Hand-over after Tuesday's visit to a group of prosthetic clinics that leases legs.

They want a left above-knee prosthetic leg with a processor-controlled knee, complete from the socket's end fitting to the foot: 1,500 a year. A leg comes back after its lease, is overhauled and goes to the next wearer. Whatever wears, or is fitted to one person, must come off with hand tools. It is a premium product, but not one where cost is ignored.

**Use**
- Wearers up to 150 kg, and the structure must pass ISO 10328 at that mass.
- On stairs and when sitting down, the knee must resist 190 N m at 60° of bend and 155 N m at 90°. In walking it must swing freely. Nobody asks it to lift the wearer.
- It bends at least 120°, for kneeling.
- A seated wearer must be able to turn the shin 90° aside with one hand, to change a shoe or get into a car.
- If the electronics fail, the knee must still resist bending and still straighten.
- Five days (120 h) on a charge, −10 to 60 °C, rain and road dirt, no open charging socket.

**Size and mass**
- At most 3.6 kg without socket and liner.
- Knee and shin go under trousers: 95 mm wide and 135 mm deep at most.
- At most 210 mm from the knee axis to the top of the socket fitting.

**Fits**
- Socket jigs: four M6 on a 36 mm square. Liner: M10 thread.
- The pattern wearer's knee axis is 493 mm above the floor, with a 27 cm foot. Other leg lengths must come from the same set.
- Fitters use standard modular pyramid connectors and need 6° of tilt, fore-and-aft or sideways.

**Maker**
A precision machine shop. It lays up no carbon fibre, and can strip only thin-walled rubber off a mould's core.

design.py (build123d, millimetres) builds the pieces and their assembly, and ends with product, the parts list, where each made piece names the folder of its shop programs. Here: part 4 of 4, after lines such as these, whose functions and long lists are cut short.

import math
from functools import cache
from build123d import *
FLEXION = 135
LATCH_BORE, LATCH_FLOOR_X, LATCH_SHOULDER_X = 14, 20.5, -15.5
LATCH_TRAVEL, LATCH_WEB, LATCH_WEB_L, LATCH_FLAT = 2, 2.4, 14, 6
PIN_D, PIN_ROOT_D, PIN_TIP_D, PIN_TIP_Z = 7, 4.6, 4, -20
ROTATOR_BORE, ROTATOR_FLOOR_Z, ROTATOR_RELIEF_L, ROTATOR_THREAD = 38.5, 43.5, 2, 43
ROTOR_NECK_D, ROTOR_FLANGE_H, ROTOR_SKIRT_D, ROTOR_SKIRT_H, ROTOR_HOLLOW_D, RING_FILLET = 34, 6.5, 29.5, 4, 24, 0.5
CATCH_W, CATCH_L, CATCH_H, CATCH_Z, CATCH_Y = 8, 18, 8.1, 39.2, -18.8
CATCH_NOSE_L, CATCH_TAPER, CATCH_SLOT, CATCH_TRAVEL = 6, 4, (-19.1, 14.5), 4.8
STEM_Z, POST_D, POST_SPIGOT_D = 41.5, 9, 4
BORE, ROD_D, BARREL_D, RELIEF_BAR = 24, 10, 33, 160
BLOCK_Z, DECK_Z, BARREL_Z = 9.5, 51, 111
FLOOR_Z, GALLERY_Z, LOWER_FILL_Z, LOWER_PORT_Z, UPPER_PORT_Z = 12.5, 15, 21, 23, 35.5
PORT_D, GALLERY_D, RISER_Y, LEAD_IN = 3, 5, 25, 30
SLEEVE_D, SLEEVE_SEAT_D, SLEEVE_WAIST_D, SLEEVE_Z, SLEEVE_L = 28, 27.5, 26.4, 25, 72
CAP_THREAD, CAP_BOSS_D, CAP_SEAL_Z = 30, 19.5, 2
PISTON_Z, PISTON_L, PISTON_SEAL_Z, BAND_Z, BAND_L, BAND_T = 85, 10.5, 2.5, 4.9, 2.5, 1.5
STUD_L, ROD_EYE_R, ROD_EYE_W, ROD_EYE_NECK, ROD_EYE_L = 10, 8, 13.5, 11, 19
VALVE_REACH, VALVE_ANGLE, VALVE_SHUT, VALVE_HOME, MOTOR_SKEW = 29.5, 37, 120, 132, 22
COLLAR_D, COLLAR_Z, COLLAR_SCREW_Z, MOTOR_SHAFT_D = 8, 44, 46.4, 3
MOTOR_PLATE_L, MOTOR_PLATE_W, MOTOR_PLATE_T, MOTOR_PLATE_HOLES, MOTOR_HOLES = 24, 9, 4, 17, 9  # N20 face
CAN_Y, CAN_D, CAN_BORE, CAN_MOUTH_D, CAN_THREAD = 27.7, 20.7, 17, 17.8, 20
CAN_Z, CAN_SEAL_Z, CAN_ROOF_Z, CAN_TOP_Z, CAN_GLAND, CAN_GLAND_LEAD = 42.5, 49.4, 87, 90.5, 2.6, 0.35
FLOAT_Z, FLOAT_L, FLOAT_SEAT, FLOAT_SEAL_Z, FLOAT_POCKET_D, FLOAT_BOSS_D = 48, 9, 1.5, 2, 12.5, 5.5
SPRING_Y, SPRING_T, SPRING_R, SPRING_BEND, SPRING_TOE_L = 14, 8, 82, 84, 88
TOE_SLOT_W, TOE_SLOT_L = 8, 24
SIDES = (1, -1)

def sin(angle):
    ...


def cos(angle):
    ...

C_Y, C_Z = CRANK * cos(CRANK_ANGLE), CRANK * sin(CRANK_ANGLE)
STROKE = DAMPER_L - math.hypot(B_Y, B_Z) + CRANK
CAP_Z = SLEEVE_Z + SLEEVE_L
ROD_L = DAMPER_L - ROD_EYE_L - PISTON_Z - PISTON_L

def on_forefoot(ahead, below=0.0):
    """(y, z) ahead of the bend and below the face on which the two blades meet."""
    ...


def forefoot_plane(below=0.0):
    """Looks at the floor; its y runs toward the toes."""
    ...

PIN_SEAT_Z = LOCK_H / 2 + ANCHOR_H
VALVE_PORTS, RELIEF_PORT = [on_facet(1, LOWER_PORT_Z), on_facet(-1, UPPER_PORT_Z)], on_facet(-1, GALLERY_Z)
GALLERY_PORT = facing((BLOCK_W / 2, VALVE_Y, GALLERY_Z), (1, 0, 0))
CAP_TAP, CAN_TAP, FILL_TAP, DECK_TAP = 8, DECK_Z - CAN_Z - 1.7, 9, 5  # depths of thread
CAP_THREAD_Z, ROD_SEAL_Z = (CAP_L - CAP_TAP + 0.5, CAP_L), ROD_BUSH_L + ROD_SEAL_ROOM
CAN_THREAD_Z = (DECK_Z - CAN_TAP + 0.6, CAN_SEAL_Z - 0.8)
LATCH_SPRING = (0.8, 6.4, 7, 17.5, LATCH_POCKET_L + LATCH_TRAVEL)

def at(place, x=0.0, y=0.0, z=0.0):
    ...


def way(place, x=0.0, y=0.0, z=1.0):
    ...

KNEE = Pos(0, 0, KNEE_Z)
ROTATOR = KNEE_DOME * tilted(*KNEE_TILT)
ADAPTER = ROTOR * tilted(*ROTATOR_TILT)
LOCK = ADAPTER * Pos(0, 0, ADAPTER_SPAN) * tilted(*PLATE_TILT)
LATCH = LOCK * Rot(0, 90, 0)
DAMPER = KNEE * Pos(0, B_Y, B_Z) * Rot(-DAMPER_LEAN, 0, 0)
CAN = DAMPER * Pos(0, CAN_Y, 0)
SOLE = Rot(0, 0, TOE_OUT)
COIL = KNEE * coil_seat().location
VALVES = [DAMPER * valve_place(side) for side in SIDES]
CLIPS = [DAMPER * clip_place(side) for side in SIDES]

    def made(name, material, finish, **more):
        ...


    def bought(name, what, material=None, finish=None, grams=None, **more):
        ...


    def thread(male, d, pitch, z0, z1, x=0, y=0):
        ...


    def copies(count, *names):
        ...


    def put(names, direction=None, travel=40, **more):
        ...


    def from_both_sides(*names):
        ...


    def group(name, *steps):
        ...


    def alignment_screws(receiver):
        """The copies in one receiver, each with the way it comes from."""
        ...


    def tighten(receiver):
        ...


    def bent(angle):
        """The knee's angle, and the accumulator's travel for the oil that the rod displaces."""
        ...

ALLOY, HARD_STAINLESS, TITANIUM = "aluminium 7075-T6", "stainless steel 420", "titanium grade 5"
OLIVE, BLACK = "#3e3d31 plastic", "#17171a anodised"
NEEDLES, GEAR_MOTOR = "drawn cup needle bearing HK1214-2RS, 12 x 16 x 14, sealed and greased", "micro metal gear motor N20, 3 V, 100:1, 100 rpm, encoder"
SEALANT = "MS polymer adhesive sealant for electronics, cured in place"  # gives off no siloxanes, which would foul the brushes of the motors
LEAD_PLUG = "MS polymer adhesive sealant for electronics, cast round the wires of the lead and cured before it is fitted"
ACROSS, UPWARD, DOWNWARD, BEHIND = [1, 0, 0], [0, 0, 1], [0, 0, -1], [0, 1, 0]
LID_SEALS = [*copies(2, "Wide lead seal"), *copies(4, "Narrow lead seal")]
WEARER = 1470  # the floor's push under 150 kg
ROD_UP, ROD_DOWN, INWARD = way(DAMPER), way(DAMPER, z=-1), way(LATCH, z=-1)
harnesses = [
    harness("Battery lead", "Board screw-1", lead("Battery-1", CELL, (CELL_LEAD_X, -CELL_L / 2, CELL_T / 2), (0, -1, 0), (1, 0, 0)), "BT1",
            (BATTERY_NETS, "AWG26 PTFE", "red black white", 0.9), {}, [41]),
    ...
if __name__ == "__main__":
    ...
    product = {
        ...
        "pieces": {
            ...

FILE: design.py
            **made("Damper cap", "TPU", OLIVE),
            **made("Extension pad", "TPU", "black rubber"),
            **made("Flexion stop", "TPU", "black rubber"),
            **made("Rear cover", "PC-ABS", OLIVE),
            **made("Bay lid", "PC-ABS", "black plastic"),
            **made("Bay gasket", "foam", "black rubber"),
            **made("Main board", "FR4", "green"),
            **made("Encoder board", "FR4", "green"),
            **made("Cylinder body", ALLOY, "aluminium", threads=[thread(False, CAP_THREAD, 1, BARREL_Z, BARREL_Z - CAP_TAP), thread(False, CAN_THREAD, 1, DECK_Z, DECK_Z - CAN_TAP, y=CAN_Y)]),
            **made("Cylinder sleeve", "alloy steel 42CrMo4", "ground steel"),
            **made("Guide cap", ALLOY, "aluminium", threads=[thread(True, CAP_THREAD, 1, *CAP_THREAD_Z)]),
            **made("Bush carrier", ALLOY, "aluminium"),
            **made("Piston", ALLOY, "aluminium", threads=[thread(False, 8, 1, PISTON_L, PISTON_L - STUD_L - 1.5)]),
            **made("Piston rod", HARD_STAINLESS, "chrome", threads=[thread(True, 8, 1, -STUD_L, -1.6), thread(True, 8, 1, ROD_L + STUD_L, ROD_L + 1.6)]),
            **made("Rod eye", ALLOY, "aluminium", threads=[thread(False, 8, 1, -ROD_EYE_L, STUD_L + 1 - ROD_EYE_L)]),
            **made("Return spring", "spring steel", "steel"),
            **made("Valve sleeve", HARD_STAINLESS, "ground steel"),
            **made("Extension sleeve", HARD_STAINLESS, "ground steel"),
            **made("Valve spool", HARD_STAINLESS, "ground steel"),
            **made("Motor plate", "aluminium 6061-T6", "aluminium"),
            **made("Accumulator can", ALLOY, "aluminium", threads=[thread(True, CAN_THREAD, 1, *CAN_THREAD_Z)]),
            **made("Accumulator piston", "acetal (POM)", "white plastic"),
            **made("Accumulator spring", "stainless steel 304", "stainless steel"),
            **made("Valve hood", "PA6-GF30", "#b9bbbd plastic"),
            **made("Hood gasket", "foam", "black rubber"),
            **made("Shin tube", ALLOY, "#6b6b5c anodised"),
            **made("Tube fitting", TITANIUM, "titanium"),
            **made("Ankle body", ALLOY, BLACK),
            **made("Heel wedge", "foam", "dark grey plastic"),
            **made("Insole", "foam", "dark grey plastic"),
            **made("Foot shell", "rubber EPDM", "#b5733f plastic"),
            **bought("Guide screw", "ISO4026 M8x16", finish="blackened steel"),
            **bought("Plate screw", "ISO4762 M6x35, thread lock", finish="stainless steel"),
            **bought("Forefoot blade", "prosthetic foot module, size 27, for 150 kg: carbon keel spring", "carbon fibre laminate", "#2b2f30 plastic", 125),
            **bought("Sole blade", "prosthetic foot module, size 27, for 150 kg: carbon heel spring", "carbon fibre laminate", "#2b2f30 plastic", 66),
            **bought("Pyramid dowel", "ISO2338 4x8"),
            **bought("Knee draw bolt", "ISO4762 M8x14, class 12.9, zinc flake, thread lock", finish="zinc steel"),
            **bought("Ankle draw bolt", "ISO4762 M8x45, class 12.9, zinc flake, thread lock", finish="zinc steel"),
            **bought("Rotator washer", "PTFE-lined steel thrust washer 34 x 37.5 x 0.5", "mild steel strip with PTFE lining", "dark grey plastic", 0.6),
            **bought("Set screw", "ISO4026 M8x12, thread lock", finish="stainless steel"),
            **bought("Long set screw", "ISO4026 M8x16, thread lock", finish="stainless steel"),
            **bought("Deep set screw", "ISO4026 M8x18, thread lock", finish="stainless steel"),
            **bought("Inner set screw", "ISO4026 M8x20, thread lock", finish="stainless steel"),
            **bought("Button stem", "hardened dowel pin 2.5 m6 x 40, martensitic stainless steel", "hardened stainless steel, 50 HRC", "ground steel", 1.5),
            **bought("Needle bearing cup", NEEDLES, "case-hardened sheet steel", "bright steel", 2.5),
            **bought("Needle bearing cage", NEEDLES, "bearing steel 100Cr6", "bright steel", 2.1),
            **bought("Thrust washer", "polymer thrust washer 12 x 18 x 2", "acetal (POM)", "dark grey plastic", 0.4),
            **bought("Encoder magnet", "ring magnet 27 x 21 x 3, magnetised across, neodymium", "neodymium", "nickel", 5),
            **bought("Rod pin screw", "ISO4026 M4x10, thread lock"),
            **bought("Shaft washer", "large or penny washer ISO7093 M6, 18 x 1.6, zinc steel", "mild steel", "zinc steel", 2.8),
            **bought("Shaft screw", "ISO7380 M6x10, thread lock"),
            **bought("Axle washer", "large or penny washer ISO7093 M4, 12 x 1, zinc steel", "mild steel", "zinc steel", 0.8),
            **bought("Axle screw", "ISO7380 M4x8, thread lock"),
            **bought("Cover screw", "ISO7380 M2.5x6", finish="stainless steel"),
            **bought("Board screw", "ISO7380 M2.5x6"),
            **bought("Lid screw", "ISO7380 M2.5x6", finish="stainless steel"),
            **bought("Charging coil", "wireless charging receiver module, 24 mm coil on ferrite with rectifier and centring magnet, 5 V 0.3 A", "copper", "copper", 3),
            **bought("Battery", "prismatic lithium-ion cell 103450, 3.7 V, 2 Ah, 10 x 34 x 52, with protection board and thermistor", "cell in a sleeved aluminium can", "blue plastic", 40),
            **bought("Pivot bush", "flanged composite bush 8 x 10 x 5.5, flange 15", "mild steel strip with sintered bronze and PTFE lining", "tin-plated steel", 1.9),
            **bought("Axle bush", "flanged composite bush 10 x 12 x 9, flange 18", "mild steel strip with sintered bronze and PTFE lining", "tin-plated steel", 3.4),
            **bought("Rod bush", "wrapped composite bush 10 x 12 x 6", "mild steel strip with sintered bronze and PTFE lining", "tin-plated steel", 1.6),
            **bought("Sleeve seal", "ORING 25.5x1", "rubber NBR"),
            **bought("Cap seal", "ORING 25x1.5", "rubber NBR"),
            **bought("Rod seal", "hydraulic rod seal 10 x 18 x 5, polyurethane u-cup, 400 bar", "polyurethane 93 shore a", "blue plastic", 0.84),
            **bought("Piston seal", "PTFE-bronze piston glide ring 24 x 19.1 x 2.2, double-acting, 400 bar", "PTFE", "brown plastic", 0.4, flexible=True),
            **bought("Seal energiser", "ORING 19x1.8", "rubber NBR"),
            **bought("Spool seal", "ORING 4x1", "rubber NBR"),
            **bought("Can seal", "ORING 18.5x1.2", "rubber NBR"),
            **bought("Hood seal", "ORING 31.5x1", "rubber NBR"),
            **bought("Hood washer", "nylon sealing washer M3, 3.2 x 7 x 0.5", "nylon", "white plastic", 0.02),
            **bought("Wide lead seal", LEAD_PLUG, "polyether rubber", "grey rubber", 0.07),
            **bought("Narrow lead seal", LEAD_PLUG, "polyether rubber", "grey rubber", 0.04),
            **bought("Deck lead seal", SEALANT, "polyether rubber", "grey rubber", 0.02),
            **bought("Accumulator seal", "ORING 14x1.5", "rubber NBR"),
            **bought("Tube ring", "ORING 33x2", "rubber EPDM"),
            **bought("Rod wiper", "metal-cased rod wiper 10 x 16 x 3/4.5", "rubber NBR", "black rubber", 1),
            **bought("Guide band", "split PTFE guide band 24 x 21 x 2.5", "PTFE", "brown plastic", 0.7, flexible=True),
            **bought("Check valve", "press-in cartridge check valve 8 x 8, opens at 0.1 bar, 280 bar", "stainless steel", "stainless steel", 1.8),
            **bought("Relief valve", f"press-in cartridge relief valve 5.5 x 11, set to {RELIEF_BAR} bar", "stainless steel", "stainless steel", 1.4),
            **bought("Sealing ring", "flat sealing ring DIN 7603 10 x 13.5 x 1, copper, for M10", "copper, annealed", "copper", 0.55),
            **bought("Fill plug", "screw plug DIN908 M10x1, steel, hexagon socket 5", "mild steel S235", "zinc steel", 7.3, threads=[thread(True, 10, 1, -1.5, -8)]),
            **bought("Expander plug", "ball expander sealing plug 4 x 4, 350 bar", "stainless steel", "stainless steel", 0.3),
            **bought("Gallery plug", "ball expander sealing plug 6 x 6, 350 bar", "stainless steel", "stainless steel", 1.1),
            **bought("Spool screw", "ISO4026 M2x3, thread lock"),
            **bought("Valve motor", GEAR_MOTOR, "steel", "zinc steel", 11, threads=[thread(False, 1.6, 0.35, 0, 2, x=side * MOTOR_HOLES / 2) for side in SIDES]),
            **bought("Valve motor shaft", GEAR_MOTOR, "steel", "steel", 0.8),
            **bought("Home pin", "ISO2338 1x6"),
            **bought("Motor screw", "ISO4762 M1.6x3, thread lock"),
            **bought("Deck screw", "ISO4762 M2.5x8, thread lock"),
            **bought("Hood screw", "ISO7380 M3x6", finish="stainless steel"),
            **bought("Pinch screw", "ISO4762 M5x30"),
            **bought("Grommet", "rubber grommet for a 4 mm hole, 4 x 2.5, 1 mm panel", "rubber", "black rubber", 0.1, flexible=True),
            **bought("Wire clip", "miniature self-adhesive wire clip for a 2.4 mm bundle, base 8 x 6", "nylon", "black plastic", 0.1),
            **bought("Load sensor", "bonded strain-gauge foil for axial load and ankle moment, with amplifier, 3.3 V, I2C, potted, with lead", "epoxy resin", "black plastic", 2),
            **bought("Moment sensor", "bonded strain-gauge bridge with ZSC31015 amplifier and temperature sensor, 3.3 V, one-wire output, potted, with leads", "epoxy resin", "black plastic", 0.4),
            **bought("Ankle bolt", "ISO7380 M6x20, class 10.9, thread lock", finish="blackened steel"),
            **bought("Ankle washer", "ISO7089 M6", finish="blackened steel"),
            **bought("Sole bolt", "ISO10642 M6x25, thread lock"),
            **bought("Sole washer", "ISO7089 M6"),
            **bought("Sole nut", "ISO4032 M6"),
        },
        "bodies": {
            "thigh": ["Socket anchor-1"],
            "latch": copies(1, "Latch", "Release knob"),
            "liner pin": ["Liner pin-1"],
            "head": [*copies(1, "Rotator housing", "Rotator cover", "Rotator ring", "Catch spring", "Knee head", "Encoder magnet", "Rod pin", "Pyramid", "Pyramid dowel", "Knee draw bolt"),
                     *copies(2, "Needle bearing cup", "Thrust washer", "Rod pin screw"), *alignment_screws("knee")],
            "catch": copies(1, "Rotator catch", "Button stem", "Button post", "Rotator button"),
            "shank": [*copies(1, "Frame", "Knee shaft", "Damper axle", "Extension pad", "Flexion stop", "Rear cover", "Charging coil", "Main board", "Encoder board", "Battery", "Bay gasket", "Bay lid", "Grommet",
                              "Shin tube", "Tube ring", "Tube fitting", "Load sensor", "Ankle body", "Forefoot blade", "Sole blade", "Heel wedge", "Insole", "Foot shell"),
                      *copies(2, "Needle bearing cage", "Knee insert", "Shaft washer", "Shaft screw", "Knee cap", "Axle washer", "Axle screw", "Damper cap", "Pinch screw", "Wide lead seal"),
                      *copies(3, "Lid screw"), *copies(4, "Cover screw", "Board screw", "Narrow lead seal", "Ankle washer", "Ankle bolt", "Sole bolt", "Sole washer", "Sole nut"), "Pyramid-2", "Pyramid dowel-2", "Ankle draw bolt-1", *alignment_screws("ankle")],
            "cylinder": [*copies(1, "Cylinder body", "Moment sensor", "Cylinder sleeve", "Sleeve seal", "Guide cap", "Cap seal", "Bush carrier", "Rod bush", "Rod seal", "Rod wiper", "Return spring", "Accumulator can", "Can seal",
                                 "Accumulator spring", "Relief valve", "Valve sleeve", "Extension sleeve", "Valve hood", "Hood gasket", "Hood seal", "Hood washer", "Hood screw"),
                         *copies(2, "Axle bush", "Check valve", "Sealing ring", "Fill plug", "Expander plug", "Gallery plug", "Valve motor", "Motor plate", "Home pin", "Wire clip", "Deck lead seal"),
                         *copies(4, "Motor screw", "Deck screw")],
            "rod": [*copies(1, "Piston rod", "Piston", "Seal energiser", "Piston seal", "Guide band", "Rod eye"), *copies(2, "Pivot bush")],
            "flexion spool": ["Valve spool-1", "Spool seal-1", "Spool screw-1", "Valve motor shaft-1"],
            "extension spool": ["Valve spool-2", "Spool seal-2", "Spool screw-2", "Valve motor shaft-2"],
            "accumulator piston": copies(1, "Accumulator piston", "Accumulator seal"),
        },
        "joins": [
            ["Extension pad-1", "Frame-1", "press"], ["Bay gasket-1", "Frame-1", "glue"],
            ["Battery-1", "Frame-1", "glue"],  # stretch-release foam tape
            *[[copy, "Cylinder body-1", "glue"] for copy in (*copies(2, "Wire clip", "Deck lead seal"), "Moment sensor-1", "Hood gasket-1")],
            *[[copy, "Bay gasket-1", "glue"] for copy in LID_SEALS],  # double-sided tape
            *[[f"{piece}-{k}", f"{seat}-{k}", how] for piece, seat, how in (("Knee cap", "Knee insert", "snap"), ("Home pin", "Motor plate", "glue")) for k in (1, 2)],
            ["Pyramid dowel-1", "Knee head-1", "press"], ["Pyramid dowel-2", "Ankle body-1", "press"],
            *[[copy, "Frame-1", "press"] for copy in copies(2, "Knee insert", "Damper cap")],
            *[[copy, "Cylinder body-1", "press"] for copy in (*copies(2, "Axle bush", "Check valve", "Expander plug", "Gallery plug"), *copies(1, "Valve sleeve", "Extension sleeve", "Relief valve"))],
            *[[copy, "Knee head-1", "press"] for copy in copies(2, "Needle bearing cup")],
            *[[copy, "Lock housing-1", "glue"] for copy in copies(2, "Guide screw")], ["Rotator ring-1", "Rotator housing-1", "glue"], ["Release knob-1", "Latch-1", "glue"],  # thread locker
            ["Piston-1", "Piston rod-1", "glue"], ["Rod eye-1", "Piston rod-1", "glue"],  # thread locker
            ["Pivot bush-1", "Rod eye-1", "press"], ["Pivot bush-2", "Rod eye-1", "press"],
            ["Rod bush-1", "Bush carrier-1", "press"], ["Bush carrier-1", "Guide cap-1", "press"], ["Rod wiper-1", "Guide cap-1", "press"],
            ["Button stem-1", "Rotator catch-1", "glue"], ["Button stem-1", "Button post-1", "glue"], ["Button post-1", "Rotator button-1", "glue"],  # retaining compound
            ["Rotator cover-1", "Rotator housing-1", "press"], ["Grommet-1", "Frame-1", "snap"],
            ["Encoder magnet-1", "Knee head-1", "glue"], ["Encoder board-1", "Knee insert-2", "glue"], ["Charging coil-1", "Rear cover-1", "glue"],
            ["Flexion stop-1", "Frame-1", "press"], ["Frame-1", "Shin tube-1", "clamp"], ["Tube ring-1", "Shin tube-1", "press"],  # the ring is only stretched on
            ["Tube fitting-1", "Shin tube-1", "glue"], ["Load sensor-1", "Shin tube-1", "glue"], ["Heel wedge-1", "Sole blade-1", "glue"], ["Insole-1", "Foot shell-1", "glue"],
        ],
        # The four pyramids, which are set by 7 degrees each way and locked, and the spring of the blades are drawn rigid
        "joints": [
            {"name": "release", "type": "slide", "on": "thigh", "moves": "latch", "at": at(LOCK), "axis": way(LATCH), "range": [0, LATCH_TRAVEL]},
            {"name": "liner pin", "type": "slide", "on": "thigh", "moves": "liner pin", "at": at(LOCK), "axis": way(LOCK), "range": [0, PIN_SEAT_Z - PIN_TIP_Z + 2], "comes_out": True, "after": {"release": LATCH_TRAVEL},
             "holds_by": ["Latch-1", "Liner pin-1"]},
            # Only the button frees the rotator; the wearer bends the knee first, to clear the floor
            {"name": "rotator", "type": "hinge", "on": "thigh", "moves": "head", "at": at(ROTATOR, z=ROTATOR_FLOOR_Z + ROTOR_FLANGE_H), "axis": way(ROTATOR), "after": {"rotator button": CATCH_TRAVEL, "knee": 90}},
            {"name": "rotator button", "type": "slide", "on": "head", "moves": "catch", "at": at(ROTATOR, 0, CATCH_Y, STEM_Z), "axis": way(ROTATOR, 0, 1, 0), "range": [0, CATCH_TRAVEL]},
            # The wearer's weight and swing move the knee, the throttled oil brakes it and the return spring straightens it
            {"name": "knee", "type": "hinge", "on": "head", "moves": "shank", "at": at(KNEE), "axis": ACROSS, "range": [0, FLEXION], "lifted": True, "holds_by": "load"},
            {"name": "damper pivot", "type": "hinge", "on": "shank", "moves": "cylinder", "at": at(DAMPER), "axis": ACROSS},
            {"name": "piston", "type": "slide", "on": "cylinder", "moves": "rod", "at": at(DAMPER, z=CAP_Z), "axis": ROD_UP, "range": [-STROKE - 0.1, 0]},
            {"name": "flexion valve", "type": "hinge", "on": "cylinder", "moves": "flexion spool", "at": at(VALVES[0], z=COLLAR_Z), "axis": ROD_UP, "range": [0, VALVE_HOME]},
            {"name": "extension valve", "type": "hinge", "on": "cylinder", "moves": "extension spool", "at": at(VALVES[1], z=COLLAR_Z), "axis": ROD_UP, "range": [0, VALVE_HOME]},
            # The oil that the rod displaces couples this slide to the piston
            {"name": "accumulator", "type": "slide", "on": "cylinder", "moves": "accumulator piston", "at": at(CAN, z=FLOAT_Z), "axis": ROD_UP,
             "range": [0, STROKE * (ROD_D / CAN_BORE) ** 2], "holds_by": "load"},
        ],
        "loops": [{"between": ["rod", "head"], "at": at(KNEE, 0, C_Y, C_Z), "axis": ACROSS}],
        "stops": [
            {"joint": "knee", "at": 0, "between": ["Knee head-1", "Extension pad-1"]},
            {"joint": "knee", "at": FLEXION, "between": ["Knee head-1", "Flexion stop-1"]},
            {"joint": "release", "at": 0, "between": ["Latch-1", "Release bush-1"]},
            {"joint": "release", "at": LATCH_TRAVEL, "between": ["Latch-1", "Lock housing-1"]},
            {"joint": "rotator button", "at": 0, "between": ["Rotator catch-1", "Rotator top-1"]},
            {"joint": "rotator button", "at": CATCH_TRAVEL, "between": ["Rotator button-1", "Rotator cover-1"]},
            *[{"joint": joint, "at": end, "between": [f"Valve spool-{k}", f"Home pin-{k}"]} for k, joint in ((1, "flexion valve"), (2, "extension valve")) for end in (0, VALVE_HOME)],
        ],
        "springs": [
            {"copy": "Return spring-1", "from": ["cylinder", at(DAMPER, z=FLOOR_Z)], "to": ["rod", at(DAMPER, z=PISTON_Z)]},
            {"copy": "Accumulator spring-1", "from": ["cylinder", at(CAN, z=CAN_ROOF_Z)], "to": ["accumulator piston", at(CAN, z=FLOAT_Z + FLOAT_SEAT)]},
            {"copy": "Latch spring-1", "from": ["thigh", at(LATCH, z=LATCH_FLOOR_X)], "to": ["latch", at(LATCH, z=LATCH_FLOOR_X - LATCH_SPRING[-1])]},
            {"copy": "Catch spring-1", "from": ["head", at(ROTATOR, 0, CATCH_SLOT[1], STEM_Z)], "to": ["catch", at(ROTATOR, 0, CATCH_Y + CATCH_L, STEM_Z)]},
        ],
        # The knee itself has no motor: the wearer swings it, and these two set how hard the damper brakes.
        "drives": [{"joint": joint, "by": [f"Valve motor-{k}", f"Valve motor shaft-{k}"], "rated": 0.015, "peak": 0.06, "speed": 600} for k, joint in ((1, "flexion valve"), (2, "extension valve"))],
        "harnesses": harnesses,
        "order": [
            *[group(f"spool {k}", put(f"Valve spool-{k}"), put(f"Spool seal-{k}", ROD_DOWN)) for k in (1, 2)],
            *[group(f"motor plate {k}", put(f"Motor plate-{k}"), put(f"Home pin-{k}", ROD_DOWN)) for k in (1, 2)],
            *[group(f"motor {k}", put([f"Valve motor-{k}", f"Valve motor shaft-{k}"]), put(f"@motor plate {k}", ROD_DOWN), put([f"Motor screw-{2 * k - 1}", f"Motor screw-{2 * k}"], ROD_DOWN),
                    put(f"@spool {k}", ROD_DOWN), put(f"Spool screw-{k}", way(VALVES[k - 1], 0, 1, 0), 10)) for k in (1, 2)],
            group("float", put("Accumulator piston-1"), put("Accumulator seal-1", ROD_DOWN)),
            group("accumulator", put("Accumulator can-1"), put("Accumulator spring-1", ROD_DOWN, 50), put("@float", ROD_DOWN)),
            group("sleeve", put("Cylinder sleeve-1"), put("Sleeve seal-1", ROD_DOWN)),
            group("carrier", put("Bush carrier-1"), put("Rod bush-1", ROD_UP)),
            group("cap", put("Guide cap-1"), put("Rod seal-1", ROD_DOWN), put("@carrier", ROD_DOWN), put("Rod wiper-1", ROD_UP), put("Cap seal-1", ROD_DOWN)),
            group("eye", put("Rod eye-1"), *from_both_sides("Pivot bush")),
            group("rod", put("Piston-1"), put("Seal energiser-1", ROD_DOWN), put("Piston seal-1", ROD_DOWN), put("Guide band-1", ROD_UP), put("Piston rod-1", ROD_UP), put("@cap", ROD_UP, 80), put("@eye", ROD_UP)),
            # The damper is filled with oil and bled before its fill plugs go in; the oil is no piece
            group("damper", put("Cylinder body-1"), put(copies(1, "Valve sleeve", "Extension sleeve"), ROD_UP, 100),  # the sleeves are honed to size, and the open body is flushed
                  put("Moment sensor-1", way(DAMPER, 0, -1, 0)), *from_both_sides("Axle bush"), put("Relief valve-1", way(DAMPER * RELIEF_PORT.location)),
                  *[put(copy, way(DAMPER * port.location), 20) for copy, port in zip(copies(2, "Expander plug", "Gallery plug"), (*VALVE_PORTS, GALLERY_PORT, RELIEF_PORT))],
                  put(copies(2, "Check valve"), way(DAMPER, 0, 1, 0)), put("Can seal-1", ROD_UP, 80), put("@accumulator", ROD_UP, 80),
                  *[put(f"Wire clip-{k + 1}", way(CLIPS[k])) for k in (0, 1)], put("@motor 1", ROD_UP, 90), put("@motor 2", ROD_UP, 90), put(copies(4, "Deck screw"), ROD_UP, 80),
                  put("@sleeve", ROD_UP, 100), put("Return spring-1", ROD_UP, 110), put("@rod", ROD_UP),
                  put(copies(2, "Sealing ring"), way(DAMPER, 0, 1, 0)), put(copies(2, "Fill plug"), way(DAMPER, 0, 1, 0)), put(copies(2, "Deck lead seal"), in_place="poured"),
                  *[put(copy, ROD_UP, 150) for copy in copies(1, "Hood gasket", "Hood seal", "Valve hood")], put("Hood washer-1", ROD_UP, 20), put("Hood screw-1", ROD_UP, 20)),
            # Top, washer and catch go in greased, as do the lock's latch and pin; the grease is no piece
            group("rotator", put("Rotator housing-1"), *[put(copy, way(ROTATOR)) for copy in copies(1, "Rotator catch", "Catch spring", "Rotator top", "Rotator washer", "Rotator ring", "Rotator cover")],
                  put("Button stem-1", way(ROTATOR, 0, -1, 0)), put("Button post-1", way(ROTATOR, 0, -1, 0)), put("Rotator button-1", way(ROTATOR))),
            group("head", put("Knee head-1"), put("Pyramid dowel-1", UPWARD), put("Pyramid-1", UPWARD), put("Knee draw bolt-1", DOWNWARD, 50),
                  *[put([f"Needle bearing cup-{k + 1}", f"Needle bearing cage-{k + 1}"], [side, 0, 0]) for k, side in enumerate(SIDES)],
                  put("Encoder magnet-1", [-1, 0, 0]), put("@rotator", way(ROTATOR)), *tighten("knee"),
                  put("@damper", BEHIND, 60), put("Rod pin-1", ACROSS, 50), put(copies(2, "Rod pin screw"), BEHIND), *from_both_sides("Thrust washer")),
            group("tube", put("Shin tube-1"), put("Load sensor-1", DOWNWARD, 60), put("Tube ring-1", DOWNWARD), put("Tube fitting-1", DOWNWARD)),
            group("cover", put("Rear cover-1"), put("Charging coil-1", way(COIL))),
            group("shell", put("Insole-1"), put("Foot shell-1", way(SOLE, 0, -0.8, -0.6), 220)),
            group("ankle", put("Ankle body-1"), put("Pyramid dowel-2", UPWARD), put("Pyramid-2", UPWARD), put("Ankle draw bolt-1", DOWNWARD, 60)),
            group("foot", put("Forefoot blade-1"), put("Sole blade-1", DOWNWARD), put(copies(4, "Sole bolt"), way(SOLE * forefoot_plane().location)),
                  *[put(copies(4, name), way(SOLE * forefoot_plane().location, z=-1)) for name in ("Sole washer", "Sole nut")], put("Heel wedge-1", way(SOLE, 0, 1, 0), 80),
                  put("@ankle", way(SOLE, 0, -1, 0)), *[put(copies(4, name), way(SOLE, 0, 1, 0)) for name in ("Ankle washer", "Ankle bolt")],
                  put("@shell", way(SOLE, 0, -0.8, -0.6), 220)),
            # The liner pin really comes last, on the wearer's liner, and its tip pushes the latch aside
            group("lock", put("Lock housing-1"), put("Latch spring-1", INWARD, 50), put("Latch-1", INWARD, 50), put("Socket anchor-1", way(LOCK)),
                  put("Liner pin-1", way(LOCK), 50, aside={"Latch-1": way(LATCH, z=LATCH_TRAVEL)}), put(copies(2, "Guide screw"), way(LOCK, 0, -1, 0)),
                  put("Release bush-1", INWARD, 50), put("Release nut-1", INWARD), put("Release knob-1", INWARD), put("Socket plate-1", way(LOCK, z=-1)), put(copies(4, "Plate screw"), way(LOCK, z=-1), 60)),
            put("Frame-1"), *from_both_sides("Knee insert"), put("Grommet-1", path=[[0, 0, 10], [0, 60, 0]]), put("Extension pad-1", path=[[0, 0, 6], [0, 90, 0]]), put("Flexion stop-1", BEHIND, 90),
            put("Encoder board-1", path=[[12, 0, 0], [0, 80, 0]]), put("Battery-1", BEHIND, 100), put("Main board-1", BEHIND, 100), put(copies(4, "Board screw"), BEHIND, 100),
            put("Bay gasket-1", BEHIND, 100), put(LID_SEALS, in_place="poured"),  # they come on their leads, round which they were cast
            put("Bay lid-1", BEHIND, 100), put(copies(3, "Lid screw"), BEHIND, 100),
            put("@tube", DOWNWARD, 60), put(copies(2, "Pinch screw"), ACROSS),
            put("@head", BEHIND, 100), put("Knee shaft-1", ACROSS, 80), put("Damper axle-1", ACROSS, 70),
            *from_both_sides("Shaft washer", "Shaft screw", "Knee cap", "Axle washer", "Axle screw", "Damper cap"),
            put("@cover", BEHIND), put(copies(4, "Cover screw"), BEHIND),
            put("@foot", DOWNWARD), *tighten("ankle"),
            put("Double adapter-1", way(ADAPTER)), *tighten("rotator"),
            put("@lock", way(ADAPTER)), *tighten("plate"),
        ],
        "show": [
            {"move": {"flexion valve": 100}, "seconds": 0.25},
            {"move": bent(15), "seconds": 0.3},
            {"move": {**bent(0), "flexion valve": 0}, "seconds": 0.3},
            {"move": {**bent(65), "flexion valve": 32}, "seconds": 0.6},
            {"move": {**bent(0), "flexion valve": 100, "extension valve": 70}, "seconds": 0.6},
            {"move": {"flexion valve": 90, "extension valve": 0}, "seconds": 0.2},
            {"move": bent(100), "seconds": 1.1},
            {"move": {"rotator button": CATCH_TRAVEL}, "seconds": 0.2},
            {"move": {"rotator": 70}, "seconds": 0.7},
            {"move": {"rotator": 0}, "seconds": 0.7},
            {"move": {"rotator button": 0}, "seconds": 0.2},
            {"move": {**bent(0), "flexion valve": 0}, "seconds": 1},
        ],
        "stands": False,
        "mounted": ["Socket anchor-1"],  # in the wearer's socket
        "carries": [{"on": ["Sole blade-1"], "newtons": WEARER, "way": UPWARD}],
        "fills": [{"in": "Cylinder body-1", "of": "mineral damper oil ISO VG 15", "litres": 0.04}],
        "spec": {
            "grams": 2900,  # an estimate: knee 1450, tube 200, foot 700, adapters and lock 550; no socket or liner
            "volts": 3.7, "watts": 0.055, "run_hours": 120, "celsius": [-10, 60],
            "mates": [["Socket anchor-1", "holes 36"], ["Liner pin-1", "M10"]],
            "loads": [{"in": "Cylinder body-1", "bar": RELIEF_BAR},  # the damper braking 190 N m at 60 degrees, and 155 at 90
                      {"on": "Forefoot blade-1", "newtons": WEARER, "way": UPWARD, "at": at(SOLE, 0, *on_forefoot(SPRING_TOE_L - TOE_SLOT_L))}],  # on the ball of the foot
            "flows": [{"of": "oil", "bar": RELIEF_BAR, "in": at(DAMPER, *chamber), "out": at(DAMPER, 0, RISER_Y, SLEEVE_Z + 3), "open": {valve: 0}, **({"shut": {valve: VALVE_SHUT}} if valve == "flexion valve" else {})}  # the extension valve's bleed never shuts
                      for valve, chamber in (("flexion valve", (0, 0, LOWER_PORT_Z)), ("extension valve", (-BARREL_D / 2 * sin(VALVE_ANGLE), BARREL_D / 2 * cos(VALVE_ANGLE), UPPER_PORT_Z)))],
        },
    }
